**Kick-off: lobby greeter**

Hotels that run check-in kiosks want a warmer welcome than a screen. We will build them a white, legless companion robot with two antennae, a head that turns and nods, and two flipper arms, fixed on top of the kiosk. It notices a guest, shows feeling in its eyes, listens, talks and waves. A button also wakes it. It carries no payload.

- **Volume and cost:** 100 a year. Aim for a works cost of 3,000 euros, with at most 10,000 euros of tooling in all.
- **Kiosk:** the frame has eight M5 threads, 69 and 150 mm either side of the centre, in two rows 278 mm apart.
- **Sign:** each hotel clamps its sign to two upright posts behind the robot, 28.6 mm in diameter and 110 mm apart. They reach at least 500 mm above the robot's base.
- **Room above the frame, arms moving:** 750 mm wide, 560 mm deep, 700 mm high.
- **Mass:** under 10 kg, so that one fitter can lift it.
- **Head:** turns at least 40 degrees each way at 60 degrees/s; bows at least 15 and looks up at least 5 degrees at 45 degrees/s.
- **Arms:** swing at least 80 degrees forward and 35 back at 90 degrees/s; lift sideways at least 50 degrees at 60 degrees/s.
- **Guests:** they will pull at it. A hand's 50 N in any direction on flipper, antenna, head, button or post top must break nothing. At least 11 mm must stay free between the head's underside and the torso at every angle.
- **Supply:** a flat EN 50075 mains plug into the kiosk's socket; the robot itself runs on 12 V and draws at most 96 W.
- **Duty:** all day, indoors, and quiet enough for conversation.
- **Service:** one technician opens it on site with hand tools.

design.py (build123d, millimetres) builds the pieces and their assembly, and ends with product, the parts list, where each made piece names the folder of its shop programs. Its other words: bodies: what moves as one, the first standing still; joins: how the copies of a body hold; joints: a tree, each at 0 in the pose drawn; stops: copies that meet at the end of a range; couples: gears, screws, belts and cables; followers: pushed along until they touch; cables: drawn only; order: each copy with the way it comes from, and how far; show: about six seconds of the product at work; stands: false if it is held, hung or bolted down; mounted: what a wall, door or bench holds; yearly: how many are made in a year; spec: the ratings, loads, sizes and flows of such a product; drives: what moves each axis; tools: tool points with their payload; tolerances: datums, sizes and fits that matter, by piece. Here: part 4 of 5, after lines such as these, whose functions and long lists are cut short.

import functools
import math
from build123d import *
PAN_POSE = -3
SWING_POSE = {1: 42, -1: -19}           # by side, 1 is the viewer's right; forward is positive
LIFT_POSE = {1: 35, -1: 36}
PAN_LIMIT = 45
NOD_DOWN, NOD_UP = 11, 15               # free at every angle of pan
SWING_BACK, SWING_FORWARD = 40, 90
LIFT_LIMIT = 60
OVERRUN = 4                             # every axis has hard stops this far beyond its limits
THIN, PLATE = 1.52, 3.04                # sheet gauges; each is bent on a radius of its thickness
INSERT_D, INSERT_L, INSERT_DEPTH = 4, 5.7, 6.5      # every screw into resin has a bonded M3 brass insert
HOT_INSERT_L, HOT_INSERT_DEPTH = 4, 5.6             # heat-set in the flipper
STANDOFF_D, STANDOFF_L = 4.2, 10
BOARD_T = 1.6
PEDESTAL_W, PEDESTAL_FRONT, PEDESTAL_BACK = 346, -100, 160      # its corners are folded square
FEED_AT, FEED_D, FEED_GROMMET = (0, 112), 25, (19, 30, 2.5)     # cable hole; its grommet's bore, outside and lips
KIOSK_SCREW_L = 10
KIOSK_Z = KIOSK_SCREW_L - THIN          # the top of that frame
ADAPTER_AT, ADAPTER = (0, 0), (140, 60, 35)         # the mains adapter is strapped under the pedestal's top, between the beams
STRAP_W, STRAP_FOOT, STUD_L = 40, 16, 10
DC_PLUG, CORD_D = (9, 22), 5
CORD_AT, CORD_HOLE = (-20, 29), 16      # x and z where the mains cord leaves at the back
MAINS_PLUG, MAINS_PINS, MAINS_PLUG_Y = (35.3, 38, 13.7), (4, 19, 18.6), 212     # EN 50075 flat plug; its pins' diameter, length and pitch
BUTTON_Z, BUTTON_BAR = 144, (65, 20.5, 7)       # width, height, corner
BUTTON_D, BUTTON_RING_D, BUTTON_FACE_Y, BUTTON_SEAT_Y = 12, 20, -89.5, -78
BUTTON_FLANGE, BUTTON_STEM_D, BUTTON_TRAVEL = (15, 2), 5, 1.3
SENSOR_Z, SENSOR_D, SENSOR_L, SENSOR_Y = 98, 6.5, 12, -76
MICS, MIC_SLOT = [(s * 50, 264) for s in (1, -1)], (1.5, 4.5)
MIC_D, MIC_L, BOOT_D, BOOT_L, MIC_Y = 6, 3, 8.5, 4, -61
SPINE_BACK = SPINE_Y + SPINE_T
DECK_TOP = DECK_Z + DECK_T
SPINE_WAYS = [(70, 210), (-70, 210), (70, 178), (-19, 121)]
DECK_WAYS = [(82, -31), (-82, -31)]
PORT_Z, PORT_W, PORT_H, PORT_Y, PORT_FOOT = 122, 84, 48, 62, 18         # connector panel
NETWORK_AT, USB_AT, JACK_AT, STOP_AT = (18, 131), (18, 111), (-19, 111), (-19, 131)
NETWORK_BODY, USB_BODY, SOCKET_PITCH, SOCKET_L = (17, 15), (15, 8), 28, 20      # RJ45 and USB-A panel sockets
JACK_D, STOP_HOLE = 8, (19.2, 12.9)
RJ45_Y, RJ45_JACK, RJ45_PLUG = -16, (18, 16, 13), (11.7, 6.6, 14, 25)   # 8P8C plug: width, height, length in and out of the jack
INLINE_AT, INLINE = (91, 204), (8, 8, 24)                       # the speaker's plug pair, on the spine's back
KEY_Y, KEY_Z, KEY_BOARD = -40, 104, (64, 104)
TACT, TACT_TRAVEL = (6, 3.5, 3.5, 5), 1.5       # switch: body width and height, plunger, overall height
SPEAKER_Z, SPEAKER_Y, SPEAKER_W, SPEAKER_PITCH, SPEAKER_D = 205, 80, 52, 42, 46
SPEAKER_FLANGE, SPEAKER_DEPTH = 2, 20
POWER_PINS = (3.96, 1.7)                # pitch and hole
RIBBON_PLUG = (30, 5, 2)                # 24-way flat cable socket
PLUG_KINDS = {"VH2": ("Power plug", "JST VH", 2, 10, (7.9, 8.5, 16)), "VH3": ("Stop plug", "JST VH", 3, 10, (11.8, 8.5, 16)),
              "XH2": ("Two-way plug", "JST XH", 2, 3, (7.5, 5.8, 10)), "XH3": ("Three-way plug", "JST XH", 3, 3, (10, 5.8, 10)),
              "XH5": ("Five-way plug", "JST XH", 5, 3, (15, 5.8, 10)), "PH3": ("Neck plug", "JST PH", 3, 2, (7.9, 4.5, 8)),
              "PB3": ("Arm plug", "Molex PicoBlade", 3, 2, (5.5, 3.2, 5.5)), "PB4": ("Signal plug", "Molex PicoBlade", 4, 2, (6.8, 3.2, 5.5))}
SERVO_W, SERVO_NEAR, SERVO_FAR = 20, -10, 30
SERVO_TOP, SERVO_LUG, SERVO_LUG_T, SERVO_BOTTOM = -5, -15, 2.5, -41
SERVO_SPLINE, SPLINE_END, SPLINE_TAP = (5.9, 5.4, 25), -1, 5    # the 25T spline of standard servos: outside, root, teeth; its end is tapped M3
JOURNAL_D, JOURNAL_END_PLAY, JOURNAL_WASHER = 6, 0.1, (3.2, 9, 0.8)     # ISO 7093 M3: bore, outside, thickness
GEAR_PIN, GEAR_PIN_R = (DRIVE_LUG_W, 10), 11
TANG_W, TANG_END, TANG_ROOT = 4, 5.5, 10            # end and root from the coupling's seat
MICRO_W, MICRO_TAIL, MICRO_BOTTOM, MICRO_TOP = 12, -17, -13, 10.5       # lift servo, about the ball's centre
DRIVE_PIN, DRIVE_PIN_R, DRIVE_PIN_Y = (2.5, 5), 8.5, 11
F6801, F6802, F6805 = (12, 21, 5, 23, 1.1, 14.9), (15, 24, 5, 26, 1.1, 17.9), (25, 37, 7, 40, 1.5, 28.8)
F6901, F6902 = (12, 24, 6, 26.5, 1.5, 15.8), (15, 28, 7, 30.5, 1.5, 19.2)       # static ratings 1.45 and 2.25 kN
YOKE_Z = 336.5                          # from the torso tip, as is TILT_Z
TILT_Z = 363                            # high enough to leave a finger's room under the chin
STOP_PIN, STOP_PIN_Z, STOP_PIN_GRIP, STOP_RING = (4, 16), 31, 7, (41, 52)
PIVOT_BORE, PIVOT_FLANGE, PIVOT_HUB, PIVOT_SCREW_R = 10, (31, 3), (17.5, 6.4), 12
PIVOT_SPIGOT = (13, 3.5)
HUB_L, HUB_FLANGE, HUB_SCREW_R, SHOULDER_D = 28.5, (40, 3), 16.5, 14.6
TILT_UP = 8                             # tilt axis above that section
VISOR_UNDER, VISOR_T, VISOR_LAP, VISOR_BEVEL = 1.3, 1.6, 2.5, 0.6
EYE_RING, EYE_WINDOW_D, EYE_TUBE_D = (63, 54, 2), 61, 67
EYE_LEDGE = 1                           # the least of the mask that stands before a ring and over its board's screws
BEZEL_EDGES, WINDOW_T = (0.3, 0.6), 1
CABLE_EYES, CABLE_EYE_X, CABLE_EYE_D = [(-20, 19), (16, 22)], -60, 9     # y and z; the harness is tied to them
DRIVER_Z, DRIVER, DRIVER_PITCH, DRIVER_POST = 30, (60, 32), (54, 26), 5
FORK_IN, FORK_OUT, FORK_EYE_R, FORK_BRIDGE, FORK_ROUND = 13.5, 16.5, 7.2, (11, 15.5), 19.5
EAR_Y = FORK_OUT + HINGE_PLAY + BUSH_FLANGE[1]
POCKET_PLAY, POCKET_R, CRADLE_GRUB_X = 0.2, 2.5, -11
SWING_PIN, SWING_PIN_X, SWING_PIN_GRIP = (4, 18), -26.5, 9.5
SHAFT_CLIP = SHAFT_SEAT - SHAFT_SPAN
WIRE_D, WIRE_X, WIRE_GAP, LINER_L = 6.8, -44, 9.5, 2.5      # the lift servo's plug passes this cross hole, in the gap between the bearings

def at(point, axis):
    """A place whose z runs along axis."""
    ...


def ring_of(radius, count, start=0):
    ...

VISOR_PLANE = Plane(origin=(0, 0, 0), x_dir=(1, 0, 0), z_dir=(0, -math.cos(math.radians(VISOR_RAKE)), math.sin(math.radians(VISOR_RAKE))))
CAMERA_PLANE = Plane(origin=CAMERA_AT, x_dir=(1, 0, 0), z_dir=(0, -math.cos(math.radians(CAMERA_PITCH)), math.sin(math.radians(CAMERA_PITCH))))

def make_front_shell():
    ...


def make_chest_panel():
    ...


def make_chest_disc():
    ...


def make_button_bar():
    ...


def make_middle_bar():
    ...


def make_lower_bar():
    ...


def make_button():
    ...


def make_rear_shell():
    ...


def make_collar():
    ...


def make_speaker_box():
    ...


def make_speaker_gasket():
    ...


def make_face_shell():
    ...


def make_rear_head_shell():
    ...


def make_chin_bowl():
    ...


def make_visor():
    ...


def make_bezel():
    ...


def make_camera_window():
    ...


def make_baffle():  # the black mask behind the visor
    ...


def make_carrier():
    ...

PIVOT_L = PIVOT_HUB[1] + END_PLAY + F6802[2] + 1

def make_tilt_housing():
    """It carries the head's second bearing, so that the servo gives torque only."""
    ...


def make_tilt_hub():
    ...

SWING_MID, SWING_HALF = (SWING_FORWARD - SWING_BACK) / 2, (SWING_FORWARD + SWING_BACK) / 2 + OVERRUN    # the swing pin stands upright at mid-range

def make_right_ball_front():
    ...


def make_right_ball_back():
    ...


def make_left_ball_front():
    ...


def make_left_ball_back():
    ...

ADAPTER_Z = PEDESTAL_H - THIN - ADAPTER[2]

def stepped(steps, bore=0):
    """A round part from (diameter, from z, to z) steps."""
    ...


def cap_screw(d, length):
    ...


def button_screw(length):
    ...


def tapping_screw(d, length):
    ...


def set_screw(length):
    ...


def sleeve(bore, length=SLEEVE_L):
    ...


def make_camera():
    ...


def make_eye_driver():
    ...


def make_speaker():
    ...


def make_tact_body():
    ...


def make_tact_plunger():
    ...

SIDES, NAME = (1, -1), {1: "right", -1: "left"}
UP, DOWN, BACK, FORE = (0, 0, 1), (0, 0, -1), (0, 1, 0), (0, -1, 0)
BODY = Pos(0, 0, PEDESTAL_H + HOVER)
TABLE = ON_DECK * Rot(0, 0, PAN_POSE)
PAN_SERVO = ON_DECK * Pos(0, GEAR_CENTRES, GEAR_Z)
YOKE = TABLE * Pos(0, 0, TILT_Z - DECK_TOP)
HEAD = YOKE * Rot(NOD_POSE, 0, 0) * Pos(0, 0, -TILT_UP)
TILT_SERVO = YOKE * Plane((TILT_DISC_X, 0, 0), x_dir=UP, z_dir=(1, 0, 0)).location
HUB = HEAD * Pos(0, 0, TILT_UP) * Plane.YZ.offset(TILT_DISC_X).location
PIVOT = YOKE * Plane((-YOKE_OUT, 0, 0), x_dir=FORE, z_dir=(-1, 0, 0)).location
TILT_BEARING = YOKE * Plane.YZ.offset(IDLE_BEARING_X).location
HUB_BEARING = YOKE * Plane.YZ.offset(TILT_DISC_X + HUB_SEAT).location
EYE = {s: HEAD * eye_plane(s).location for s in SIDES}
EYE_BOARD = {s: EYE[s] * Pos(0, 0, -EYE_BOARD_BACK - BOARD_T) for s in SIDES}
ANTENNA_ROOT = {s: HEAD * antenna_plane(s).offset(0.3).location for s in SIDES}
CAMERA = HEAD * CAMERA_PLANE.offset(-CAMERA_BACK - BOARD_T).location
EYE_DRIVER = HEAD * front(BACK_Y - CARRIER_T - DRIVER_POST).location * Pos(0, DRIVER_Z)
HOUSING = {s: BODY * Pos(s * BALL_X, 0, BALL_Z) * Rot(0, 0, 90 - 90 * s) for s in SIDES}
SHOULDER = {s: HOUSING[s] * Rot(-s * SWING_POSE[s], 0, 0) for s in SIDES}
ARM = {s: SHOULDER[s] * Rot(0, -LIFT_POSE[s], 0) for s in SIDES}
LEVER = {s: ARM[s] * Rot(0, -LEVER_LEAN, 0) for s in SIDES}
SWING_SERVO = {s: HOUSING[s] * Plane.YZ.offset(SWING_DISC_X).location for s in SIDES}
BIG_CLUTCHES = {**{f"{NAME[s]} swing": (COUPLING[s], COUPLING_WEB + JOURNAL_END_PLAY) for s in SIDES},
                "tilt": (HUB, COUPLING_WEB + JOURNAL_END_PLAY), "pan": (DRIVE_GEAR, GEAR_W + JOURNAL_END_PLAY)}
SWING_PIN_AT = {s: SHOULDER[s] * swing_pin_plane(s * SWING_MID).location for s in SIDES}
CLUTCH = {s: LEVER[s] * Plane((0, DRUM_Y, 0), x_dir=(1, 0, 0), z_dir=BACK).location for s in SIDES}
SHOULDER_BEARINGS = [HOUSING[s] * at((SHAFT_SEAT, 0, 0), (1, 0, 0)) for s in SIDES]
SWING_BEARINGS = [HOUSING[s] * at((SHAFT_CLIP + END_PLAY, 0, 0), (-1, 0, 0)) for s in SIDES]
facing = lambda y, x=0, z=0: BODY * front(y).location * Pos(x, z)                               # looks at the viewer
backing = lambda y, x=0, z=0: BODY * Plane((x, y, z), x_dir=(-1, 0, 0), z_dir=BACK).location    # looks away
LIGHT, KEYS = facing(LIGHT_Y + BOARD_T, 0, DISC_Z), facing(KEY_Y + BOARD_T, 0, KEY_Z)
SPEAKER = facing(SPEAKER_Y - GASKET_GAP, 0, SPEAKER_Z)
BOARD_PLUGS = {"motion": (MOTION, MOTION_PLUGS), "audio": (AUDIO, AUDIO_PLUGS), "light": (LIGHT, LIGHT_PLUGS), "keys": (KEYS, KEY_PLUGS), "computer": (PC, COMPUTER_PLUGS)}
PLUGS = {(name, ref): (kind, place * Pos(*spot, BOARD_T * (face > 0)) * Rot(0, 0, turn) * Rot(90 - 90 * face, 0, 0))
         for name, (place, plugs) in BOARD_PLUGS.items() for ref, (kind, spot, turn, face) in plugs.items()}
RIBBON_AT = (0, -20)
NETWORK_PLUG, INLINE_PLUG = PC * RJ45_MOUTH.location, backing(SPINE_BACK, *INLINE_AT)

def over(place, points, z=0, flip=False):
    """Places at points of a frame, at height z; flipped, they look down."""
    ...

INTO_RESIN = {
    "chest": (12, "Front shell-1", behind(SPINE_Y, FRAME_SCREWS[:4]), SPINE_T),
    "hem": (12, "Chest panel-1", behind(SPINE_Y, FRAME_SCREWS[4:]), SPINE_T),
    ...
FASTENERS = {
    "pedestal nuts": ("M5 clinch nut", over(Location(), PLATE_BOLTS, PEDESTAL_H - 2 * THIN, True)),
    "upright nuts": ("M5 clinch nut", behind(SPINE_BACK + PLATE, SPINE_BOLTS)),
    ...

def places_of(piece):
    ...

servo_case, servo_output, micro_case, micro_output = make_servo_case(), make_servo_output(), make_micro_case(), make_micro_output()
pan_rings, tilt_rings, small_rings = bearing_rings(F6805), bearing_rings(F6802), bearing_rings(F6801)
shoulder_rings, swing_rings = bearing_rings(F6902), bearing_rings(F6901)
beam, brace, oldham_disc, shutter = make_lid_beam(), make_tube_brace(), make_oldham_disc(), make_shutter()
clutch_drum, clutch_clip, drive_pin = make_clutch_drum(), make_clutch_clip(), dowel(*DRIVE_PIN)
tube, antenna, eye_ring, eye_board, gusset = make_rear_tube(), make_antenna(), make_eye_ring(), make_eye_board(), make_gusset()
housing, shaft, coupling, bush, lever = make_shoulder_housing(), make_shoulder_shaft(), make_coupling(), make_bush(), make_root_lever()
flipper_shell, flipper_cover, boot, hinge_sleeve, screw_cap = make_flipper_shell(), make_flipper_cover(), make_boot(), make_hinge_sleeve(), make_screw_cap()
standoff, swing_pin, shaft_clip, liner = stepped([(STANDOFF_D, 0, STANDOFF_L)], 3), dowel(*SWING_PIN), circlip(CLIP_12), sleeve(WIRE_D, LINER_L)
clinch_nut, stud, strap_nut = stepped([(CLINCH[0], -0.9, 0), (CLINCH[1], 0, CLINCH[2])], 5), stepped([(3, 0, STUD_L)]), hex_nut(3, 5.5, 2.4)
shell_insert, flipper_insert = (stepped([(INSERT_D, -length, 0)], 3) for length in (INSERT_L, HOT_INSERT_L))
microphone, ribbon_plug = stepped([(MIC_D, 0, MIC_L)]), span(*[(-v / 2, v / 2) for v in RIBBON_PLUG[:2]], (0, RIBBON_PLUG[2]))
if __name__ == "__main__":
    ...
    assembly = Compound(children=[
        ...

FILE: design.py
        *[PIVOT * at((0, 0, z), out) * sleeve(PIVOT_BORE) for z, out in ((PIVOT_L, UP), (-PIVOT_SPIGOT[1], DOWN))],  # Pivot sleeve
        TILT_BEARING * tilt_rings[0],  # Tilt bearing inner-1
        TILT_BEARING * tilt_rings[1],  # Tilt bearing outer-1
        YOKE * make_tilt_housing(),  # Tilt housing-1
        HUB_BEARING * small_rings[0],  # Hub bearing inner-1
        HUB_BEARING * small_rings[1],  # Hub bearing outer-1
        HUB * make_tilt_hub(),  # Tilt hub-1

        HEAD * make_carrier(),  # Head carrier-1
        HEAD * make_chin_bowl(),  # Chin bowl-1
        HEAD * make_face_shell(),  # Face shell-1
        HEAD * make_rear_head_shell(),  # Rear head shell-1
        HEAD * VISOR_PLANE.location * make_visor(),  # Visor-1
        HEAD * CAMERA_PLANE.offset(-VISOR_UNDER).location * make_bezel(),  # Camera bezel-1
        HEAD * CAMERA_PLANE.offset(-VISOR_UNDER - WINDOW_T).location * make_camera_window(),  # Camera window-1
        HEAD * make_baffle(),  # Eye baffle-1
        *[EYE[s] * Pos(0, 0, -EYE_LEDGE - EYE_RING[2]) * eye_ring for s in SIDES],  # Eye ring
        *[EYE_BOARD[s] * eye_board for s in SIDES],  # Eye board
        *[EYE_BOARD[s] * Pos(*RIBBON_AT) * Rot(180, 0, 0) * ribbon_plug for s in SIDES],  # Ribbon plug
        CAMERA * make_camera(),  # Camera-1
        EYE_DRIVER * make_eye_driver(),  # Eye driver-1
        *[ANTENNA_ROOT[s] * antenna for s in SIDES],  # Antenna

        *[HOUSING[s] * housing for s in SIDES],  # Shoulder housing
        *[p * shoulder_rings[0] for p in SHOULDER_BEARINGS],  # Shoulder bearing inner
        *[p * shoulder_rings[1] for p in SHOULDER_BEARINGS],  # Shoulder bearing outer
        *[p * swing_rings[0] for p in SWING_BEARINGS],  # Swing bearing inner
        *[p * swing_rings[1] for p in SWING_BEARINGS],  # Swing bearing outer
        *[SHOULDER[s] * shaft for s in SIDES],  # Shoulder shaft
        *[SWING_PIN_AT[s] * swing_pin for s in SIDES],  # Swing pin
        *[SHOULDER[s] * at((SHAFT_CLIP, 0, 0), (-1, 0, 0)) * shaft_clip for s in SIDES],  # Shaft circlip
        *[SHOULDER[s] * at((WIRE_X, -s * F6902[0] / 2, 0), (0, -s, 0)) * liner for s in SIDES],  # Slot liner
        *[SHOULDER[s] * Pos(CRADLE_GRUB_X, 0, MICRO_W / 2 + 6) * set_screw(6) for s in SIDES],  # Set screw
        *[SHOULDER[s] * micro_case for s in SIDES],  # Lift servo case
        *[LEVER[s] * micro_output for s in SIDES],  # Lift servo output
        *[LEVER[s] * lever for s in SIDES],  # Root lever
        *[LEVER[s] * shutter for s in SIDES],  # Shutter
        *[CLUTCH[s] * clutch_drum for s in SIDES],  # Clutch drum
        *[CLUTCH[s] * clutch_clip for s in SIDES],  # Clutch clip
        *[LEVER[s] * at((0, DRIVE_PIN_Y, -DRIVE_PIN_R), BACK) * drive_pin for s in SIDES],  # Drive pin
        *[ARM[s] * at((0, t * FORK_OUT, 0), (0, t, 0)) * hinge_sleeve for s in SIDES for t in SIDES],  # Hinge sleeve
        *[SHOULDER[s] * at((0, t * EAR_Y, 0), (0, t, 0)) * bush for s in SIDES for t in SIDES],  # Hinge bush
        SHOULDER[1] * make_right_ball_front(),  # Right ball front-1
        SHOULDER[1] * make_right_ball_back(),  # Right ball back-1

        SHOULDER[-1] * make_left_ball_front(),  # Left ball front-1
        SHOULDER[-1] * make_left_ball_back(),  # Left ball back-1
        *[ARM[s] * flipper_shell for s in SIDES],  # Flipper shell
        *[ARM[s] * flipper_cover for s in SIDES],  # Flipper cover

        BODY * make_collar(),  # Collar-1
        BODY * make_front_shell(),  # Front shell-1
        BODY * make_rear_shell(),  # Rear shell-1
        BODY * make_chest_panel(),  # Chest panel-1
        BODY * make_chest_disc(),  # Chest disc-1
        BODY * make_button_bar(),  # Button bar-1
        BODY * make_middle_bar(),  # Middle bar-1
        BODY * make_lower_bar(),  # Lower bar-1
        facing(BUTTON_SEAT_Y, 0, BUTTON_Z) * make_button(),  # Button-1
        facing(KEY_Y, 0, BUTTON_Z) * make_tact_body(),  # Switch body-1
        facing(KEY_Y, 0, BUTTON_Z) * make_tact_plunger(),  # Switch plunger-1
        backing(SENSOR_Y, 0, SENSOR_Z) * stepped([(SENSOR_D, 0, SENSOR_L)]),  # Presence sensor-1
        *[p * boot for p in over(facing(MIC_Y), MICS)],  # Microphone boot
        *[p * microphone for p in over(facing(MIC_Y), MICS)],  # Microphone
        facing(SPEAKER_Y, 0, SPEAKER_Z) * make_speaker_gasket(),  # Speaker gasket-1
        SPEAKER * make_speaker(),  # Speaker-1
        SPEAKER * Pos(0, 0, SPEAKER_FLANGE) * make_speaker_box(),  # Speaker box-1

        *[p * clinch_nut for p in places_of("M5 clinch nut")],  # M5 clinch nut
        *[p * standoff for p in places_of("Standoff")],  # Standoff
        *[p * shell_insert for p in places_of("Shell insert")],  # Shell insert
        *[p * flipper_insert for p in places_of("Flipper insert")],  # Flipper insert
        *[p * cap_screw(5, KIOSK_SCREW_L) for p in places_of("Kiosk screw")],  # Kiosk screw
        *[p * cap_screw(5, 10) for p in places_of("M5x10 screw")],  # M5x10 screw
        *[p * cap_screw(5, 12) for p in places_of("M5x12 screw")],  # M5x12 screw
        *[p * cap_screw(3, 6) for p in places_of("M3x6 screw")],  # M3x6 screw
        *[p * cap_screw(3, 8) for p in places_of("M3x8 screw")],  # M3x8 screw
        *[p * cap_screw(3, 10) for p in places_of("M3x10 screw")],  # M3x10 screw
        *[p * cap_screw(3, 12) for p in places_of("M3x12 screw")],  # M3x12 screw
        *[p * cap_screw(3, 16) for p in places_of("M3x16 screw")],  # M3x16 screw
        *[p * button_screw(6) for p in places_of("Hinge screw")],  # Hinge screw
        *[p * button_screw(8) for p in places_of("Coupling screw")],  # Coupling screw
        *[p * button_screw(10) for p in places_of("Tongue screw")],  # Tongue screw
        *[p * tapping_screw(2.2, 6.5) for p in places_of("Small screw")],  # Small screw
        *[p * tapping_screw(2.2, 13) for p in places_of("Ball screw")],  # Ball screw
        *[p * tapping_screw(2.9, 9.5) for p in places_of("Case screw")],  # Case screw
        *[p * screw_cap for p in places_of("Screw cap")],  # Screw cap
    ])


# ================================================================ the product
def nos(name, first, last=None):
    return [f"{name}-{k}" for k in range(first, (last or first) + 1)]


def point(place, *p):
    return [round(v, 3) for v in (place * Pos(*p)).position]


def way(place, *d, length=1):
    return [round(length * v, 4) for v in ((place * Pos(*d)).position - place.position).normalized()]


def put(copies, place=None, direction=UP, travel=20):
    """A step of the order: the copies come from that direction of a frame."""
    copies = [copies] if isinstance(copies, str) else copies
    return {"put": copies, "from": way(place, *direction), "travel": travel} if place else {"put": copies}


def led(copy, place, *moves):
    """A step with several straight moves, from its place outward."""
    return {"put": [copy] if isinstance(copy, str) else copy, "path": [way(place, *m, length=Vector(m).length) for m in moves]}


def group(name, *steps):
    return {"group": name, "steps": list(steps)}


def fitted(*jobs):
    """The copies of the fasteners that do these jobs."""
    copies = []
    for job in jobs:
        piece, places = FASTENERS[job]
        before = sum(len(FASTENERS[other][1]) for other in list(FASTENERS)[:list(FASTENERS).index(job)] if FASTENERS[other][0] == piece)
        copies += nos(piece, before + 1, before + len(places))
    return copies


PLUG_COPY = {key: f"{PLUG_KINDS[kind][0]}-{[k for k, v in PLUGS.items() if v[0] == kind].index(key) + 1}" for key, (kind, _) in PLUGS.items()}
BOARD_COPY = {"motion": "Motion board-1", "audio": "Audio board-1", "light": "Light board-1", "keys": "Button board-1", "computer": "Computer-1"}
OUT, IN = (1, 0, 0), (-1, 0, 0)
K = {1: 1, -1: 2}
two = lambda name, s: nos(name, 2 * K[s] - 1, 2 * K[s])
one = lambda name, s, before=0: f"{name}-{before + K[s]}"
ball = lambda s, half: f"{NAME[s].title()} ball {half}-1"
side_fitted = lambda s, *jobs: fitted(*[f"{NAME[s]} {job}" for job in jobs])
beam_nuts = lambda s: fitted("pedestal nuts")[K[s] - 1::2]
of_clutch = lambda name, axis: f"{name}-{list(BIG_CLUTCHES).index(axis) + 1}"
drum_of = lambda axis: "Pan clutch drum-1" if axis == "pan" else of_clutch("Coupling clutch drum", axis)
clutch_copies = lambda axis: [drum_of(axis), of_clutch("Large clutch clip", axis), of_clutch("Clutch washer", axis)]


def board_group(name, *more):
    place, plugs = BOARD_PLUGS[name]
    faces = [(face, [PLUG_COPY[name, ref] for ref, p in plugs.items() if p[3] == face]) for face in SIDES]
    return group(name + " board", put(BOARD_COPY[name]), *[put(copies, place, (0, 0, face)) for face, copies in faces if copies], *more)


def clutch_steps(axis, hub, screw, travel=20):
    """A large clutch goes on its servo's spline, and the coupling or gear on its journal."""
    return [put(copies, BIG_CLUTCHES[axis][0], UP, travel) for copies in (f"@{axis} clutch", hub, of_clutch("Clutch washer", axis), fitted(screw))]


def arm_steps(s):
    """A shoulder with its ball and flipper, built aside; the set screw presses the lift servo on its pocket's flank."""
    name, shoulder, arm = NAME[s], SHOULDER[s], ARM[s]
    rings = [[one(f"{bearing} bearing {ring}", s) for ring in ("inner", "outer")] for bearing in ("Shoulder", "Swing")]
    from_both_ends = lambda copies: [put(copy, arm, direction) for copy, direction in zip(copies, (BACK, FORE))]
    return [
        group(f"{name} swing servo", put([one("Servo case", s, 2), one("Servo output", s, 2)]), *clutch_steps(f"{name} swing", one("Coupling", s), f"{name} coupling"),
              put(one("Oldham disc", s), shoulder, OUT)),
        group(f"{name} clutch", put(one("Clutch drum", s)), put(one("Clutch clip", s), arm, BACK)),
        group(f"{name} lever", put(one("Root lever", s)), put(one("Drive pin", s), arm, BACK), put(one("Shutter", s), LEVER[s], DOWN, 90)),
        group(f"{name} lift servo", put([one("Lift servo case", s), one("Lift servo output", s)]), put(f"@{name} clutch", arm, BACK), put(f"@{name} lever", LEVER[s], DOWN, 40)),
        group(f"{name} shaft", put(one("Shoulder shaft", s)), put(one("Swing pin", s), SWING_PIN_AT[s]),
              *[led(copy, shoulder, (0, -5 * t, 0), (20, 0, 0)) for copy, t in zip(two("Hinge bush", s), SIDES)]),
        group(f"{name} blade", put(one("Flipper shell", s)), put(side_fitted(s, "tongue inserts"), LEVER[s], IN)),
        group(f"{name} arm", put(one("Shoulder housing", s)), led(rings[0], HOUSING[s], (30, 0, 0)), led(rings[1], HOUSING[s], (-8, 0, 0), (0, 0, 40)),
              put(f"@{name} shaft", shoulder, OUT, 60), led(one("Shaft circlip", s), HOUSING[s], (-10, 0, 0), (0, 0, 40)),
              put(f"@{name} swing servo", shoulder, IN, 40), put(side_fitted(s, "swing servo"), shoulder, IN),
              put(f"@{name} lift servo", shoulder, OUT, 40), *from_both_ends(two("Hinge sleeve", s)), *from_both_ends(side_fitted(s, "hinge")),
              put(one("Set screw", s), shoulder), put(one("Slot liner", s), shoulder, (0, -s, 0), 30),
              put(ball(s, "front"), shoulder, (0, -s, 0), 40), put(ball(s, "back"), shoulder, (0, s, 0), 40), put(side_fitted(s, "ball"), shoulder, (0, s, 0), 40),
              put(f"@{name} blade", LEVER[s], DOWN, 80), put(side_fitted(s, "tongue"), LEVER[s], IN),
              put(one("Flipper cover", s), arm, (-1, 0, -0.7), 30), put(side_fitted(s, "cover"), arm, IN)),
    ]


# Screws and set screws of the turning parts go in with thread locker. Each servo is centred on its shaft or gear before its screws are drawn up.
# Leads pass the joints with their plugs on, so head and arms are built and tried as units. The chest is plugged in while it stands
# 140 off on its service loops, the speaker while the rear shell stands 87 off; each shell has screws of its own.
# The mains cord is laid into its keyhole from below, and the split bush is closed round it and pushed home, before the pedestal is screwed down.
# The upper pan bearing and the hub's bearing are pressed on their journals first, by the inner ring; their plastic seats then take a light push.
# The large clutches are pressed together dry, run in for ten turns and tried on a torque gauge: each must slip between 1.8 and 2.6 N m, both ways.
ORDER = [
    group("strap", put("Adapter strap-1"), put("Strap pad-1", BODY, UP, 50)),
    *[group(f"{NAME[s]} beam", put(one("Lid beam", s)), put(beam_nuts(s), BODY, DOWN, 30)) for s in SIDES],
    group("pedestal", put("Pedestal-1"), *[put(f"@{NAME[s]} beam", BODY, DOWN, 60) for s in SIDES], put(nos("Strap stud", 1, 6), BODY),
          put("Mains adapter-1", BODY, DOWN, 60), put("@strap", BODY, DOWN, 60), put(nos("Strap nut", 1, 4), BODY, DOWN, 60), put("Cord strain relief-1", BODY, BACK)),
    group("bracket", put("Mounting plate-1"), put("Upright-1", BODY), put(nos("Rear tube", 1, 2), BODY), put(nos("Tube brace", 1, 2), BODY, BACK, 160), put("Tube tie-1", BODY, BACK),
          put(fitted("upright nuts"), BODY, BACK), put(nos("Tube cap", 1, 2), BODY), put("Feed grommet-1", BODY, DOWN)),
    board_group("motion"), board_group("audio"), board_group("light"), board_group("computer"), board_group("keys", put(["Switch body-1", "Switch plunger-1"], KEYS)),
    group("ports", put("Connector panel-1"), put(["Network socket-1", "USB socket-1"], BODY, FORE, 40), put(fitted("sockets"), BODY, BACK),
          put(["DC jack-1", "Stop switch-1"], BODY, BACK, 25), put("Jack nut-1", BODY, FORE, 40)),
    group("spine", put("Spine-1"), put(fitted("rear standoffs"), BODY, FORE), put(fitted("front standoffs"), BODY, BACK), put(nos("Spine grommet", 1, 4), BODY, BACK),
          put("@motion board", BODY, FORE), put("@audio board", BODY, FORE), put(fitted("boards"), BODY, FORE),
          put(["Thermal pad-1", "Speaker plug-1"], BODY, BACK), put("@computer board", BODY, BACK, 30), put(fitted("computer"), BODY, BACK),
          put("@ports", BODY, BACK, 40), put(fitted("ports"), BODY, BACK), put("Network plug-1", NETWORK_PLUG, UP, 70)),
    group("turntable", put("Turntable-1"), put("Stop pin-1", TABLE, FORE), put("Table gear-1", TABLE, DOWN, 50), put(fitted("table gear"), TABLE, DOWN),
          put(["Pan bearing inner-1", "Pan bearing outer-1"], TABLE, DOWN, 40), put("Neck sleeve-1", TABLE), put("Neck sleeve-2", TABLE, DOWN)),
    group("pan housing", put("Pan housing-1"), put(["Pan bearing inner-2", "Pan bearing outer-2"], BODY, DOWN)),
    *[group(f"{axis} clutch", put(drum_of(axis)), put(of_clutch("Large clutch clip", axis), place)) for axis, (place, _) in BIG_CLUTCHES.items()],
    group("drive gear", put("Drive gear-1"), put("Gear pin-1", BODY, DOWN)),
    *arm_steps(1), *arm_steps(-1),
    group("collar", put("Collar-1"), put(fitted("collar inserts"), BODY, DOWN)),
    group("deck", put("Neck deck-1"), put(nos("Deck grommet", 1, 2), BODY), put(nos("Gusset", 1, 2), BODY, DOWN), put(fitted("gusset tops"), BODY),
          put("@pan housing", BODY, UP, 30), put(fitted("pan housing"), BODY), put("@turntable", BODY, UP, 40), put("Pan circlip-1", BODY, DOWN),
          put(["Servo case-1", "Servo output-1"], BODY, DOWN, 30), put(fitted("pan servo"), BODY, DOWN), *clutch_steps("pan", "@drive gear", "drive gear", 60),
          put("@right arm", BODY, UP, 40), put("@left arm", BODY, UP, 40), put(fitted("housings"), BODY), put("@collar", BODY, UP, 80), put(fitted("collar"), BODY, DOWN)),
    group("tilt hub", put("Tilt hub-1"), put(["Hub bearing inner-1", "Hub bearing outer-1"], YOKE, IN)),
    group("yoke", put("Yoke-1"), led(["Servo case-2", "Servo output-2"], YOKE, (-17, 0, 0), (0, 0, 70)), put(fitted("tilt servo"), YOKE, IN, 10),
          *clutch_steps("tilt", "Coupling-3", "tilt coupling"), put("Oldham disc-3", YOKE, OUT),
          put("Tilt housing-1", YOKE, OUT, 30), put(fitted("tilt housing"), YOKE, OUT, 30),
          put("Hollow pivot-1", YOKE, IN), put(fitted("pivot"), YOKE, IN), led("Pivot sleeve-2", YOKE, (12, 0, 0), (0, 0, 70))),
    *[group(f"{NAME[s]} eye board", put(one("Eye board", s)), put(one("Ribbon plug", s), EYE[s], DOWN)) for s in SIDES],
    group("eyes", put("Eye baffle-1"), put("Camera-1", CAMERA, DOWN, 30), put(fitted("camera"), CAMERA, DOWN),
          *[step for s in SIDES for step in (put(one("Eye ring", s), EYE[s], DOWN, 12), put(f"@{NAME[s]} eye board", HEAD, BACK, 70), put(side_fitted(s, "eye"), EYE[s], DOWN, 10))]),
    group("chin", put("Chin bowl-1"), put(fitted("chin inserts"), HEAD)),
    group("head", put("Head carrier-1"), put("Eye driver-1", HEAD, FORE), put(fitted("eye driver"), HEAD, FORE),
          led(["Tilt bearing inner-1", "Tilt bearing outer-1"], HEAD, (10, 0, 0), (0, 0, 80)), led("@yoke", HEAD, (6.3, 0, 0), (0, 0, 100)), put("Pivot sleeve-1", HEAD, IN, 50),
          led("@tilt hub", HEAD, (HUB_L - TANG_END + 0.5, 0, 0), (0, 0, 90)), put(fitted("hub"), HEAD, OUT, 50),
          put("@eyes", HEAD, FORE, 60), put(fitted("baffle"), HEAD, DOWN), put("@chin", HEAD, DOWN, 30), put(fitted("chin"), HEAD, UP, 120)),
    group("face", put("Face shell-1"), put(fitted("face inserts", "crown inserts"), HEAD, BACK, 50), led("Visor-1", HEAD, (0, 3.6, -1.7), (0, 100, 0)), put("Camera bezel-1", CAMERA), put("Camera window-1", CAMERA)),
    group("back of head", put("Rear head shell-1"), *[step for s in SIDES for step in (put(one("Antenna", s), ANTENNA_ROOT[s]), put(side_fitted(s, "antenna"), ANTENNA_ROOT[s], DOWN))]),
    group("panel", put("Chest panel-1"), put(fitted("hem inserts", "panel inserts", "keys inserts"), BODY, BACK, 120),
          put(["Chest disc-1", "Button bar-1", "Middle bar-1", "Lower bar-1"], BODY, BACK, 120), put(["Presence sensor-1", "Button-1"], BODY, BACK, 120),
          put("@keys board", BODY, BACK, 70), put(fitted("keys"), BODY, BACK)),
    group("chest", put("Front shell-1"), put(fitted("chest inserts", "light inserts"), BODY, BACK, 100), put("@panel", BODY, FORE, 130), put(fitted("panel"), BODY, BACK),
          put("@light board", BODY, BACK, 100), put(fitted("light"), BODY, BACK), put(nos("Microphone boot", 1, 2), BODY, BACK, 100), put(nos("Microphone", 1, 2), BODY, BACK, 100)),
    group("back", put("Rear shell-1"), put(fitted("speaker inserts"), BODY, FORE, 100), put("Speaker gasket-1", BODY, FORE, 100), put("Speaker-1", BODY, FORE, 100),
          put("Speaker box-1", BODY, FORE, 100), put(fitted("speaker"), BODY, FORE)),

    put("@pedestal"), put("Mains plug-1", BODY, BACK, 80), put(fitted("kiosk"), BODY, UP, 60), put("@bracket", BODY), put(fitted("plate"), BODY),
    put("@spine", BODY, FORE, 60), put(fitted("spine"), BODY, FORE),
    put("@deck", BODY, UP, 200), put(fitted("gusset backs"), BODY, BACK, 70), put("@head", BODY, UP, 50), put(fitted("yoke"), BODY),
    put("@face", HEAD, FORE, 120), put(fitted("face"), HEAD, BACK), led("@back of head", HEAD, (0, 62, 0), (0, -20, 200)), put(fitted("back of head", "crown"), HEAD, BACK, 55),
    put("@chest", BODY, FORE, 140), put(fitted("chest", "hem"), BODY, BACK, 110), led("@back", BODY, (0, 47, 0), (0, 40, 30), (300, 0, 0)), put(fitted("back"), BODY, BACK, 110),
    put(fitted("back caps"), BODY, BACK, 40), put(fitted("head caps"), HEAD, BACK, 30), put("DC plug-1", BODY, BACK, 50),
]

BODIES = {
    "torso": [],
    "pan gear": ["Drive gear-1", "Gear pin-1", "Servo output-1", *clutch_copies("pan"), *fitted("drive gear")],
    "neck": ["Turntable-1", "Table gear-1", "Pan circlip-1", "Stop pin-1", "Yoke-1", "Servo case-2", "Hollow pivot-1", "Tilt bearing inner-1", "Tilt housing-1", "Hub bearing outer-1",
             *[c for name in ("Pan bearing inner", "Neck sleeve", "Pivot sleeve") for c in nos(name, 1, 2)], *fitted("table gear", "yoke", "tilt servo", "pivot", "tilt housing")],
    "head": ["Head carrier-1", "Chin bowl-1", "Face shell-1", "Rear head shell-1", "Visor-1", "Camera bezel-1", "Camera window-1", "Eye baffle-1", "Camera-1", "Eye driver-1", "Tilt hub-1", "Servo output-2",
             *clutch_copies("tilt"), "Coupling-3", "Oldham disc-3", "Tilt bearing outer-1", "Hub bearing inner-1", *[c for name in ("Eye ring", "Eye board", "Ribbon plug", "Antenna") for c in nos(name, 1, 2)],
             *fitted("tilt coupling", "hub", "baffle", "back of head", "camera", "eye driver", "chin", "chin inserts", "face", "face inserts", "crown", "crown inserts", "head caps"),
             *[c for s in SIDES for c in side_fitted(s, "eye", "antenna")]],
    **{f"{NAME[s]} shoulder": [*[one(name, s) for name in ("Shoulder shaft", "Swing pin", "Shaft circlip", "Slot liner", "Coupling", "Oldham disc", "Set screw", "Lift servo case",
                                                           "Shoulder bearing inner", "Swing bearing inner")],
                               one("Servo output", s, 2), *clutch_copies(f"{NAME[s]} swing"), ball(s, "front"), ball(s, "back"), *two("Hinge bush", s), *side_fitted(s, "coupling", "ball")] for s in SIDES},
    **{f"{NAME[s]} flipper": [*[one(name, s) for name in ("Lift servo output", "Clutch drum", "Clutch clip", "Drive pin", "Root lever", "Shutter", "Flipper shell", "Flipper cover")],
                              *two("Hinge sleeve", s), *side_fitted(s, "hinge", "tongue", "tongue inserts", "cover")] for s in SIDES},
    "button": ["Button-1"],
    "plunger": ["Switch plunger-1"],
}

JOINS = [
    # TIG fillets, made before the powder coat; the long seams of braces and beams are stitched, and the beams' ends are welded to the skirts
    *[[copy, "Mounting plate-1", "weld"] for copy in ("Upright-1", *nos("Rear tube", 1, 2), *nos("Tube brace", 1, 2), "Tube tie-1")],
    *[join for s in SIDES for join in ([one("Tube brace", s), one("Rear tube", s), "weld"], ["Tube tie-1", one("Tube brace", s), "weld"], [one("Lid beam", s), "Pedestal-1", "weld"])],
    # Every bearing's inner ring is a push fit on a journal of its nominal size; shoulders, flanges and circlips hold the rings
    *[[copy, seat_copy, "press"] for seat_copy, copies in (
        ("Pedestal-1", nos("Strap stud", 1, 6)), *[(one("Lid beam", s), beam_nuts(s)) for s in SIDES],
        ("Upright-1", fitted("upright nuts")), ("Spine-1", fitted("front standoffs", "rear standoffs")),
        ("Rear tube-1", ["Tube cap-1"]), ("Rear tube-2", ["Tube cap-2"]), ("Rear shell-1", fitted("back caps")), ("Rear head shell-1", fitted("head caps")),
        ("Pan housing-1", nos("Pan bearing outer", 1, 2)), ("Turntable-1", [*nos("Pan bearing inner", 1, 2), "Stop pin-1", *nos("Neck sleeve", 1, 2)]),
        ("Head carrier-1", ["Tilt bearing outer-1"]), ("Hollow pivot-1", ["Tilt bearing inner-1", *nos("Pivot sleeve", 1, 2)]),
        ("Tilt housing-1", ["Hub bearing outer-1"]), ("Tilt hub-1", ["Hub bearing inner-1"]), ("Front shell-1", nos("Microphone boot", 1, 2))) for copy in copies],
    *[[of_clutch("Large clutch clip", axis), drum_of(axis), "press"] for axis in BIG_CLUTCHES], ["Gear pin-1", "Drive gear-1", "press"],
    # The jack's contact spring holds the DC plug; of each board plug only the header is soldered, and the plug latches in it
    ["DC plug-1", "DC jack-1", "press"], ["Pan circlip-1", "Turntable-1", "snap"], ["Stop switch-1", "Connector panel-1", "snap"], ["Network plug-1", "Computer-1", "snap"],
    *[[copy, BOARD_COPY[name], "solder"] for (name, _), copy in PLUG_COPY.items()], ["Switch body-1", "Button board-1", "solder"],
    *[[inlay_copy, "Chest panel-1", "glue"] for inlay_copy in ("Chest disc-1", "Button bar-1", "Middle bar-1", "Lower bar-1")],
    # The shells' inserts are set in epoxy; the speaker's plug pair and both pads are self-adhesive.
    *[[copy, shell, "glue"] for job, (_, shell, _, _) in INTO_RESIN.items() for copy in fitted(f"{job} inserts")],
    ["Speaker plug-1", "Spine-1", "glue"], ["Thermal pad-1", "Spine-1", "glue"], ["Strap pad-1", "Adapter strap-1", "glue"],
    ["Presence sensor-1", "Middle bar-1", "glue"], ["Visor-1", "Face shell-1", "glue"], ["Camera bezel-1", "Visor-1", "glue"], ["Camera window-1", "Camera bezel-1", "glue"],
    *[join for s in SIDES for join in (
        [one("Microphone", s), one("Microphone boot", s), "press"], [one("Eye ring", s), "Eye baffle-1", "glue"], [one("Ribbon plug", s), one("Eye board", s), "solder"],
        [one("Shaft circlip", s), one("Shoulder shaft", s), "snap"], *[[ball(s, half), one("Shoulder shaft", s), "clamp"] for half in ("front", "back")],
        [one("Shutter", s), one("Root lever", s), "glue"], [one("Drive pin", s), one("Root lever", s), "press"], [one("Clutch clip", s), one("Clutch drum", s), "press"],
        *[[one(f"{name} bearing outer", s), one("Shoulder housing", s), "press"] for name in ("Shoulder", "Swing")],
        *[[copy, one("Flipper shell", s), "press"] for copy in side_fitted(s, "tongue inserts")],
        *[[copy, one("Shoulder shaft", s), "press"] for copy in (one("Slot liner", s), one("Swing pin", s), one("Shoulder bearing inner", s), one("Swing bearing inner", s), *two("Hinge bush", s))])],
]

JOINTS = [
    {"name": "pan", "type": "hinge", "on": "torso", "moves": "neck", "at": point(TABLE, 0, 0, 0), "axis": UP, "range": [-PAN_LIMIT - PAN_POSE, PAN_LIMIT - PAN_POSE]},
    {"name": "pan servo", "type": "hinge", "on": "torso", "moves": "pan gear", "at": point(PAN_SERVO, 0, 0, 0), "axis": UP},
    {"name": "tilt", "type": "hinge", "on": "neck", "moves": "head", "at": point(YOKE, 0, 0, 0), "axis": way(YOKE, *IN), "range": [-NOD_DOWN, NOD_UP]},
    *[joint for s in SIDES for joint in (
        {"name": f"{NAME[s]} swing", "type": "hinge", "on": "torso", "moves": f"{NAME[s]} shoulder", "at": point(HOUSING[s], 0, 0, 0), "axis": IN,
         "range": [-SWING_BACK - SWING_POSE[s], SWING_FORWARD - SWING_POSE[s]]},
        {"name": f"{NAME[s]} lift", "type": "hinge", "on": f"{NAME[s]} shoulder", "moves": f"{NAME[s]} flipper", "at": point(HOUSING[s], 0, 0, 0), "axis": way(SHOULDER[s], *FORE),
         "range": [-LIFT_POSE[s], LIFT_LIMIT - LIFT_POSE[s]]})],
    {"name": "press", "type": "slide", "on": "torso", "moves": "button", "at": point(BODY, 0, BUTTON_SEAT_Y, BUTTON_Z), "axis": BACK, "range": [0, BUTTON_TRAVEL]},
    {"name": "switch", "type": "slide", "on": "torso", "moves": "plunger", "at": point(BODY, 0, KEY_Y - TACT[1], BUTTON_Z), "axis": BACK, "range": [0, TACT_TRAVEL]},
]


def along(body, place, *points):
    return [(body, (place * Pos(*p)).position) for p in points]


def lead(d, colours, *runs):
    """A lead of diameter d along the corners of its runs, rounded to 3.3 d: one sheathed cable, or a bundle with a core of each colour."""
    stations = [station for run in runs for station in run]
    ways = [(b - a).normalized() for (_, a), (_, b) in zip(stations, stations[1:])]
    side = Plane((0, 0, 0), z_dir=ways[0]).x_dir
    through = [(*stations[0], ways[0], side)]
    for (body, corner), before, after in zip(stations[1:], ways, ways[1:]):
        angle = before.get_angle(after)
        back = 3.3 * d * math.tan(math.radians(angle) / 2)
        through.append((body, corner - before * back, before, side))
        if back > 0.2:
            side = side.rotate(Axis((0, 0, 0), before.cross(after)), angle)
            through.append((body, corner + after * back, after, side))
    through.append((*stations[-1], ways[-1], side))
    colours = colours.split()
    core = d / (1 + 1 / math.sin(math.pi / len(colours))) if colours[1:] else d
    return [{"d": round(core, 1), "finish": f"{colour} rubber",
             "through": [[body, [round(v, 2) for v in p + side * u + heading.cross(side) * w], [round(v, 3) for v in heading]] for body, p, heading, side in through]}
            for colour, (u, w) in zip(colours, ring_of((d - core) / 2, len(colours)))]


def from_plug(name, ref, rise, aside=0):
    """Out of a plug, from its middle or a pin beside it."""
    kind, place = PLUGS[name, ref]
    top = PLUG_KINDS[kind][-1][2]
    return along("torso", place, (aside, 0, top), (aside, 0, top + rise))


def by_spine(k, dx, dz, *ys):
    """Through a grommet of the spine, off its middle."""
    x, z = SPINE_WAYS[k]
    return inside(*[(x + dx, y, z + dz) for y in ys])


def up_neck(x, y, top):
    """Up the turntable's bore, where the leads twist."""
    return inside((x, y, NECK_WAY_Z)) + along("neck", BODY, (x, y, top))


def lift_lead(s):
    """Its slack for the whole swing hangs under the deck."""
    x, y = DECK_WAYS[K[s] - 1]
    return lead(2.2, SERVO_LEAD, from_plug("motion", "J8" if s > 0 else "J3", 9), inside((x - s * 18, y + 4, LIFT_SAG_Z), (x, y, LIFT_SAG_Z), (x, y, DECK_TOP + LIFT_LOOP[s])),
                along(f"{NAME[s]} shoulder", SHOULDER[s], (WIRE_X, -s * 14, 0), (WIRE_X, 0, 0), (MICRO_TAIL, 0, 0)))


inside, on_head = functools.partial(along, "torso", BODY), functools.partial(along, "head", HEAD)
from_servo = lambda place, run: along("torso", place, (SERVO_FAR, 0, SERVO_BOTTOM + 4), (SERVO_FAR + run, 0, SERVO_BOTTOM + 4))
from_socket = lambda x, z: inside((x, PORT_Y - SOCKET_L, z), (x, SPINE_BACK + 3.5, z))
from_inline = lambda end, run: along("torso", INLINE_PLUG, (0, end * INLINE[2] / 2, INLINE[1] / 2), (0, end * (INLINE[2] / 2 + run), INLINE[1] / 2))
from_mic = lambda k, z: inside((MICS[k][0], MIC_Y, MICS[k][1]), (MICS[k][0], -49, MICS[k][1]), (MICS[k][0], -49, z))
on_floor = functools.partial(along, "torso", Location())
NECK_WAY_Z, LIFT_SAG_Z, LIFT_LOOP, ADAPTER_END, ADAPTER_MID = 224, 190, {1: 24, -1: 18}, ADAPTER[0] / 2, ADAPTER_Z + ADAPTER[2] / 2
PAIR, SERVO_LEAD, FOUR, FIVE = "red black", "brown red orange", "red black white blue", "red black white blue grey"
POLES = (("red", POWER_PINS[0] / 2), ("black", -POWER_PINS[0] / 2))
AWG16, AWG18 = 2.4, 2                   # over the insulation
DC_LEAD_X = 40                          # between the adapter and a beam
LEADS = [
    lead(CORD_D, "black", on_floor(*[(CORD_AT[0], MAINS_PLUG_Y - run, KIOSK_Z + MAINS_PLUG[2] / 2) for run in (0, 10)], (CORD_AT[0], PEDESTAL_BACK + 12, CORD_AT[1]), (CORD_AT[0], 125, CORD_AT[1]),
                              *[(ADAPTER_AT[0], ADAPTER_AT[1] + ADAPTER_END + run, ADAPTER_MID) for run in (18, 0)])),
    lead(4, "black", on_floor(*[(x, y, ADAPTER_MID) for x, y in ((0, -ADAPTER_END), (0, -ADAPTER_END - 18), (DC_LEAD_X, -ADAPTER_END - 18), (DC_LEAD_X, FEED_AT[1]), FEED_AT)]),
         inside((*FEED_AT, 40), (JACK_AT[0], FEED_AT[1], 80), (JACK_AT[0], FEED_AT[1], JACK_AT[1]), (JACK_AT[0], PORT_Y + THIN + 2 + DC_PLUG[1], JACK_AT[1]))),
    *[core for colour, pin in POLES for core in (
        lead(AWG16, colour, inside(*[(JACK_AT[0] + pin, y, JACK_AT[1]) for y in (PORT_Y + THIN - 13, 44)]), by_spine(3, pin, -5, 33, -17), from_plug("motion", "J1", 17, pin)[::-1]),
        lead(AWG16, "red", inside(*[(STOP_AT[0] + pin, y, STOP_AT[1]) for y in (PORT_Y + THIN - 17, 42)]), by_spine(3, pin, 5, 32, -9), from_plug("motion", "J2", 9, 2 * pin)[::-1]),
        lead(AWG18, colour, from_plug("motion", "J12", 8, pin), by_spine(2, -2, 4 + pin, -8, 56), from_plug("computer", "power", 7.5, pin)[::-1]))],
    lead(3, "blue", from_socket(*NETWORK_AT), inside((NETWORK_AT[0], SPINE_BACK + 3.5, 151), (-88, 38, 151)), along("torso", NETWORK_PLUG, (0, 0, RJ45_PLUG[3] + 13), (0, 0, RJ45_PLUG[3]))),
    lead(3, "black", from_socket(*USB_AT), inside((34, 33, 127), (34, 36, 141), (30, 52, 158)), from_plug("computer", "service", 14)[::-1]),
    lead(2.4, "black white blue", from_plug("motion", "J9", 8.5), by_spine(2, -5, -2.5, -2.5, 51), from_plug("computer", "link", 8.5)[::-1]),
    lead(2.5, FIVE, from_plug("audio", "J1", 14), by_spine(2, 0, -6.5, -8, 52), from_plug("computer", "audio", 9.5)[::-1]),
    lead(2, PAIR, from_plug("audio", "J2", 9), by_spine(2, 6, -1, -3, 38), from_inline(-1, 14)[::-1]),
    lead(2, PAIR, from_inline(1, 10), inside((84, 54, 226), (60, 66, 205), (52, 66, 156), (36, 66, 156)), along("torso", SPEAKER, (36, 0, 13), (15, 0, 13))),
    lead(1.6, PAIR, from_mic(0, 90), inside((32, -12, 90)), from_plug("audio", "J3", 18)[::-1]),
    lead(1.6, PAIR, from_mic(1, 120), inside((-44, -12, 95), (20, -12, 95)), from_plug("audio", "J4", 18)[::-1]),
    lead(2, PAIR, from_plug("light", "J1", 10), inside((44, -38, 112), (58, -28, 112)), from_plug("motion", "J10", 24)[::-1]),
    lead(2.5, FIVE, from_plug("keys", "J1", 9), inside((-4, -22, 62), (16, -22, 62)), from_plug("motion", "J11", 27)[::-1]),
    lead(2, "red black white", from_plug("keys", "J2", 8), inside((-39, -21, 108), (-39, -50, SENSOR_Z), (0, -50, SENSOR_Z), (0, SENSOR_Y + SENSOR_L, SENSOR_Z))),
    lead(2.4, SERVO_LEAD, from_servo(PAN_SERVO, 26), by_spine(0, -4, -2, 42, -12), from_plug("motion", "J6", 17.5)[::-1]),
    lead(2.4, SERVO_LEAD, from_servo(SWING_SERVO[1], 21), inside((64, 68, 276), (64, 68, 252), (70, 40, 240)), by_spine(0, 0, 4, 40, -6), from_plug("motion", "J7", 12)[::-1]),
    lead(2.4, SERVO_LEAD, from_servo(SWING_SERVO[-1], 17), inside((-31.5, -47, 245)), from_plug("motion", "J4", 16)[::-1]),
    lift_lead(1), lift_lead(-1),
    lead(2.4, SERVO_LEAD, from_plug("motion", "J5", 14), up_neck(3.5, 0, YOKE_Z + 4), along("neck", TILT_SERVO, (SERVO_NEAR - 4, 0, SERVO_BOTTOM + 4), (SERVO_NEAR, 0, SERVO_BOTTOM + 4))),
    lead(3, "black", from_plug("computer", "camera", 14), by_spine(1, 0, -3, 52, -18), inside((-20, -18, 202.5)), up_neck(-2, -3, TILT_Z), along("neck", YOKE, (-22, -2, 0)),
         on_head((CABLE_EYE_X, -2, TILT_UP), (CABLE_EYE_X, -32, 26)), along("head", CAMERA, (0, 0, -22), (0, 0, -4))),
    lead(2.5, FOUR, from_plug("computer", "eyes", 10), by_spine(1, 0, 4, 48, -6), inside((-24, -6, 215)), up_neck(-2, 3, TILT_Z), along("neck", YOKE, (-22, 2, 0)),
         on_head((CABLE_EYE_X, 2, TILT_UP), (CABLE_EYE_X, 27, DRIVER_Z + 3)), along("head", EYE_DRIVER, (-26, 0, 21), (-26, 0, BOARD_T + 5))),

    *[lead(0.5, "white", along("head", EYE_DRIVER, (s * 14.5, 10.5, 3), (s * 14.5, 20, 3)), on_head((s * 56, 32, 52), (s * 56, -40, 36)),
           along("head", EYE_BOARD[s], (*RIBBON_AT, -10), (*RIBBON_AT, -RIBBON_PLUG[2]))) for s in SIDES],
]

WHITE, GREY, COLLAR_GREY, OPAL = "#f3f0f4 paint", "#8c939c paint", "#7c838e paint", "#e3ebf5 plastic"
RESIN, NYLON, ACETAL, BAR, SHEET_ALU, STEEL, BRONZE = "resin", "PA12", "acetal (POM)", "aluminium 6061-T6", "aluminium 5052-H32", "mild steel S235", "phosphor bronze"
# The resin is a tough, ABS-like grade. The visor is smoked and the eye rings are of see-through blue sheet; both pass the light of the blue dots.
MADE = {
    "Pedestal": (STEEL, "#e6e8ec paint"), "Mounting plate": ("structural steel S355", "#e6e8ec paint"), "Upright": (STEEL, "#e6e8ec paint"), "Rear tube": (STEEL, "#e6e8ec paint"),
    "Spine": (BAR, "aluminium"), "Neck deck": (BAR, "aluminium"), "Gusset": (BAR, "aluminium"), "Yoke": (STEEL, "zinc steel"), "Connector panel": (SHEET_ALU, "aluminium"),
    "Adapter strap": (SHEET_ALU, "aluminium"), "Hinge sleeve": ("stainless steel 303", "steel"), "Tilt housing": (NYLON, "black plastic"),
    "Turntable": (BAR, COLLAR_GREY), "Hollow pivot": (BAR, "aluminium"), "Tilt hub": (BAR, "aluminium"), "Shoulder shaft": (BAR, "aluminium"), "Coupling": (BAR, "aluminium"),
    "Pan housing": (ACETAL, "black plastic"), "Table gear": (ACETAL, "white plastic"), "Drive gear": (ACETAL, "white plastic"), "Hinge bush": (BRONZE, "bronze"),
    "Camera bezel": (BAR, "aluminium"), "Visor": ("PC", "#040406 clear"), "Eye ring": ("acrylic", "#1c22d8 clear"),
    "Camera window": ("acrylic", "clear"), "Speaker gasket": ("rubber", "black rubber"),
    "Front shell": (RESIN, WHITE), "Rear shell": (RESIN, WHITE), "Face shell": (RESIN, WHITE), "Rear head shell": (RESIN, WHITE), "Chin bowl": (RESIN, WHITE),
    "Chest panel": (RESIN, GREY), "Collar": (RESIN, COLLAR_GREY), "Chest disc": (RESIN, OPAL), "Middle bar": (RESIN, "#efedf3 plastic"), "Lower bar": (RESIN, "#efedf3 plastic"),
    "Button bar": (RESIN, WHITE), "Button": (RESIN, WHITE), "Antenna": (NYLON, "#efe9e4 paint"),
    "Head carrier": (NYLON, "black plastic"), "Eye baffle": (NYLON, "#050508 plastic"), "Speaker box": (NYLON, "black plastic"), "Shoulder housing": (BAR, "aluminium"),
    "Root lever": ("aluminium 7075-T6", "aluminium"), "Flipper shell": (NYLON, WHITE), "Flipper cover": (NYLON, WHITE),
    "Right ball front": (NYLON, WHITE), "Right ball back": (NYLON, WHITE), "Left ball front": (NYLON, WHITE), "Left ball back": (NYLON, WHITE),
    "Motion board": ("FR4", "green plastic"), "Audio board": ("FR4", "green plastic"), "Light board": ("FR4", "white plastic"), "Button board": ("FR4", "white plastic"), "Eye board": ("FR4", "black plastic"),
    "Lid beam": (STEEL, "#e6e8ec paint"), "Tube brace": (STEEL, "#e6e8ec paint"), "Tube tie": (STEEL, "#e6e8ec paint"), "Shutter": (NYLON, WHITE),
    "Oldham disc": (ACETAL, "black plastic"), "Clutch drum": (BRONZE, "bronze"), "Clutch clip": ("stainless spring steel 301", "steel"),
    "Coupling clutch drum": (BRONZE, "bronze"), "Pan clutch drum": (BRONZE, "bronze"), "Large clutch clip": ("stainless spring steel 301", "steel"),
}
tapped = lambda d, pitch, places, top, bottom: [{"male": False, "d": d, "pitch": pitch, "from": [*p, top], "to": [*p, bottom]} for p in places]
unit = lambda name, finish, grams, material="ABS", **more: {"bought": name, "finish": finish, "grams": grams, "material": material, **more}
SERVO = "bus servo 40 x 20 x 36, 7.4 V 1.5 A, 1.5 N m stall, metal gears 275:1, 25T spline, turns all round, magnetic absolute position sensor"
MICRO = "micro bus servo 23 x 12 x 27 without lugs, 7.4 V 1 A, 0.55 N m stall, metal gears 320:1, 15T spline, absolute position sensor"
SWITCH = "long-travel tactile switch 6 x 6 x 5 with return spring, 1.5 travel, clicks at 1.1 with 3.5 N"
BOUGHT = {
    **{f"M{d}x{n} screw": {"bought": f"ISO4762 M{d}x{n}", "finish": "zinc steel"} for d, n in ((5, 10), (5, 12), (3, 6), (3, 8), (3, 10), (3, 12), (3, 16))},
    **{name: {"bought": f"TAPPING {size}"} for name, size in (("Case screw", "2.9x9.5"), ("Small screw", "2.2x6.5"), ("Ball screw", "2.2x13"))},
    **{name: {"bought": f"ISO7380 M3x{n}"} for name, n in (("Hinge screw", 6), ("Coupling screw", 8), ("Tongue screw", 10))},
    "Kiosk screw": {"bought": f"ISO4762 M5x{KIOSK_SCREW_L}", "finish": "zinc steel"}, "Drive pin": {"bought": "ISO2338 {}x{}".format(*DRIVE_PIN)}, "Set screw": {"bought": "ISO4026 M3x6"},
    "M5 clinch nut": {"bought": "CLINCH M5"}, "Standoff": {"bought": f"STANDOFF M3x{STANDOFF_L}"}, "Strap stud": {"bought": f"STUD M3x{STUD_L}", "finish": MADE["Pedestal"][1]}, "Strap nut": {"bought": "ISO4032 M3"},
    "Shell insert": unit("grooved brass insert for bonding, M3, 4 x 5.7", "brass", 0.3, "brass C360", threads=tapped(3, 0.5, [(0, 0)], 0, -INSERT_L)),
    "Flipper insert": {"bought": f"INSERT M3x{HOT_INSERT_L}"}, "Stop pin": {"bought": "ISO2338 {}x{}".format(*STOP_PIN)},
    "Gear pin": {"bought": "ISO2338 {}x{}".format(*GEAR_PIN)}, "Clutch washer": unit("large plain washer ISO 7093, {} x {} x {}".format(*JOURNAL_WASHER), "steel", 0.35, "stainless steel 304"),
    "Swing pin": unit("hardened dowel pin ISO 8734, {} x {}".format(*SWING_PIN), "steel", 1.8, "bearing steel 100Cr6"),
    **{f"{name} bearing {ring}": unit("flanged ball bearing {}-ZZ, {} x {} x {}".format(code, *size), "steel", round(grams * share, 1), "bearing steel 100Cr6")
       for name, code, size, grams in (("Pan", "F6805", F6805, 24), ("Tilt", "F6802", F6802, 8), ("Hub", "F6801", F6801, 7), ("Shoulder", "F6902", F6902, 19), ("Swing", "F6901", F6901, 12))
       for ring, share in (("inner", 0.35), ("outer", 0.65))},
    "Pan circlip": unit("circlip DIN 471 25 x 1.2", "blackened steel", 1.9, "spring steel", flexible=True),
    "Shaft circlip": unit("circlip DIN 471 12 x 1", "blackened steel", 0.5, "spring steel", flexible=True),
    "Servo case": unit(SERVO, "black plastic", 52, "PA6-GF30"),
    "Servo output": unit(SERVO, "steel", 2, "steel C45", threads=tapped(3, 0.5, [(0, 0)], SPLINE_END, SPLINE_END - SPLINE_TAP)),
    "Lift servo case": unit(MICRO, "aluminium", 19.4, BAR),
    "Lift servo output": unit(MICRO, "brass", 0.6, "brass C360"),
    "Computer": unit("single-board computer 100 x 70, 5 V 8 W, processor on the underside, with line in and out, a 5 V serial port and outlets limited to 1 A", "green plastic", 62, "FR4"),
    "Thermal pad": unit("self-adhesive thermal gap pad 24 x 24 x 1.5, 5 W/mK", "grey rubber", 2.5, "silicone"),
    "Strap pad": unit("self-adhesive foam pad 40 x 50 x 3", "black rubber", 1, "foam"),
    "Network plug": unit("RJ45 plug with boot, on the panel socket's slim lead", "blue plastic", 4, "PC"),
    "Speaker plug": unit("JST SM 2-way plug pair, 3 A, in a self-adhesive holder", "black plastic", 2, "PA6"),
    "Camera": unit("USB camera module 32 x 32, M12 lens, 1280 x 720 at 30 frames a second, 5 V 0.8 W", "black plastic", 12, "FR4"),
    "Eye driver": unit("LED matrix driver module, two 12 x 12 outputs, I2C, 5 V 2 W", "blue plastic", 9, "FR4"),
    "Speaker": unit("speaker 50 mm, 4 ohm 5 W", "blackened steel", 60, "steel DC01"),
    "Microphone": unit("electret microphone 6 x 3", "black plastic", 0.3), "Microphone boot": unit("microphone boot for 6 mm", "black rubber", 0.2, "silicone"),
    "Presence sensor": unit("infrared presence sensor 6.5 x 12, 5 V", "grey plastic", 1),
    "Network socket": unit("RJ45 panel socket with lead", "black plastic", 14, threads=tapped(3, 0.5, [(s * SOCKET_PITCH / 2, 0) for s in SIDES], 0, -6)),
    "USB socket": unit("USB-A panel socket with lead", "black plastic", 9, threads=tapped(3, 0.5, [(s * SOCKET_PITCH / 2, 0) for s in SIDES], 0, -6)),
    "DC jack": unit("DC panel jack 5.5 x 2.5, 12 V 10 A", "steel", 4, "brass C360", threads=[{"male": True, "d": JACK_D, "pitch": 0.75, "from": [0, 0, 0], "to": [0, 0, -8]}]),
    "Mains adapter": unit("desktop power adapter with fixed DC lead, class II, fused, overload protected, output 12 V 8 A", "black plastic", 450),
    "DC plug": unit("DC plug 5.5 x 2.5", "black plastic", 5, "PVC"), "Mains plug": unit("flat plug EN 50075, 2.5 A, on a two-core appliance cord", "black plastic", 25, "PVC"),
    "Feed grommet": unit("rubber grommet for a 25 hole in 3 sheet", "black rubber", 3, "rubber"), "Cord strain relief": unit("split strain relief bush for a 16 hole, clamps a 5 cord", "black rubber", 3, "TPE"),
    "Jack nut": unit("panel nut M8 x 0.75", "steel", 1, "brass C360", threads=tapped(JACK_D, 0.75, [(0, 0)], 2, 0)),
    "Stop switch": unit("snap-in rocker switch 21 x 15, 10 A", "red plastic", 4, "PA6"),
    "Switch body": unit(SWITCH, "black plastic", 0.2, "PA6"), "Switch plunger": unit(SWITCH, "black plastic", 0.05, "PA6"),
    **{name: unit(f"{series} {ways}-way header with plug, {amps} A", "white plastic", round(math.prod(size) / 800, 1), "PA6") for name, series, ways, amps, size in PLUG_KINDS.values()},
    "Ribbon plug": unit("flat cable socket, 24-way, 1 mm pitch", "white plastic", 0.5, "PA6"),
    "Spine grommet": unit("rubber grommet for a 22 hole in 6.4 plate", "black rubber", 2, "rubber"), "Deck grommet": unit("rubber grommet for a 10 hole in 4.8 plate", "black rubber", 0.4, "rubber"),
    "Neck sleeve": unit("rubber cable bush for a 12 hole", "black rubber", 0.3, "rubber"), "Pivot sleeve": unit("rubber cable bush for a 10 hole", "black rubber", 0.3, "rubber"),
    "Slot liner": unit("split rubber cable bush for a 6.8 hole", "black rubber", 0.1, "rubber"),
    "Screw cap": unit("flanged silicone hole plug 7 x 4 with pull tab", "white rubber", 0.2, "silicone"), "Tube cap": unit("rubber end plug for 1 1/8 inch tube", "white rubber", 6, "TPE"),
}

product = {
    "name": "Lobby greeter robot",
    "yearly": 100,
    "pieces": {**{name: {"folder": name.lower().replace(" ", "_"), "material": material, "finish": finish} for name, (material, finish) in MADE.items()}, **BOUGHT},
    "bodies": BODIES,
    "joins": JOINS,
    "joints": JOINTS,
    "couples": [{"follows": "pan servo", "drive": "pan", "ratio": -1, "between": ["Drive gear-1", "Table gear-1"]}],
    "followers": [{"joint": "switch", "between": ["Switch plunger-1", "Button-1"], "toward": -1}],
    "stops": [{"joint": "press", "at": 0, "between": ["Button-1", "Button bar-1"]}, {"joint": "press", "at": BUTTON_TRAVEL, "between": ["Button-1", "Button board-1"]},
              {"joint": "switch", "at": TACT_TRAVEL, "between": ["Switch plunger-1", "Switch body-1"]},
              *[{"joint": f"{NAME[s]} swing", "at": SWING_MID + t * SWING_HALF - SWING_POSE[s], "between": [one("Swing pin", s), one("Shoulder housing", s)]} for s in SIDES for t in SIDES],
              *[{"joint": f"{NAME[s]} lift", "at": end - LIFT_POSE[s], "between": [one("Root lever", s), one("Shoulder shaft", s)]} for s in SIDES for end in (-OVERRUN, LIFT_LIMIT + OVERRUN)]],
    # The pedestal is the top of a kiosk, and is screwed to its frame.
    "stands": False,
    "mounted": ["Pedestal-1", *fitted("kiosk")],
    # Rated is a third of the stall torque; the speeds are the controller's limits.
    # When a guest overpowers an axis, its clutch slips until the joint meets its hard stop, which takes the rest.
    # Pan, tilt and swings slip above their peak; at power-on and after an overload the controller runs them gently to a stop, and takes its zero there.
    # The lift's peak is what its clutch passes; after a slip the controller sets the clutch back by running to both stops.
    "drives": [
        {"joint": "pan", "by": ["Servo case-1", "Servo output-1"], "rated": 0.5, "peak": 1.4, "speed": 60},
        {"joint": "tilt", "by": ["Servo case-2", "Servo output-2"], "rated": 0.5, "peak": 1.5, "speed": 45},
        *[drive for s in SIDES for drive in (
            {"joint": f"{NAME[s]} swing", "by": [one("Servo case", s, 2), one("Servo output", s, 2)], "rated": 0.5, "peak": 1.5, "speed": 90},
            {"joint": f"{NAME[s]} lift", "by": [one("Lift servo case", s), one("Lift servo output", s)], "rated": 0.18, "peak": 0.33, "speed": 60})]],
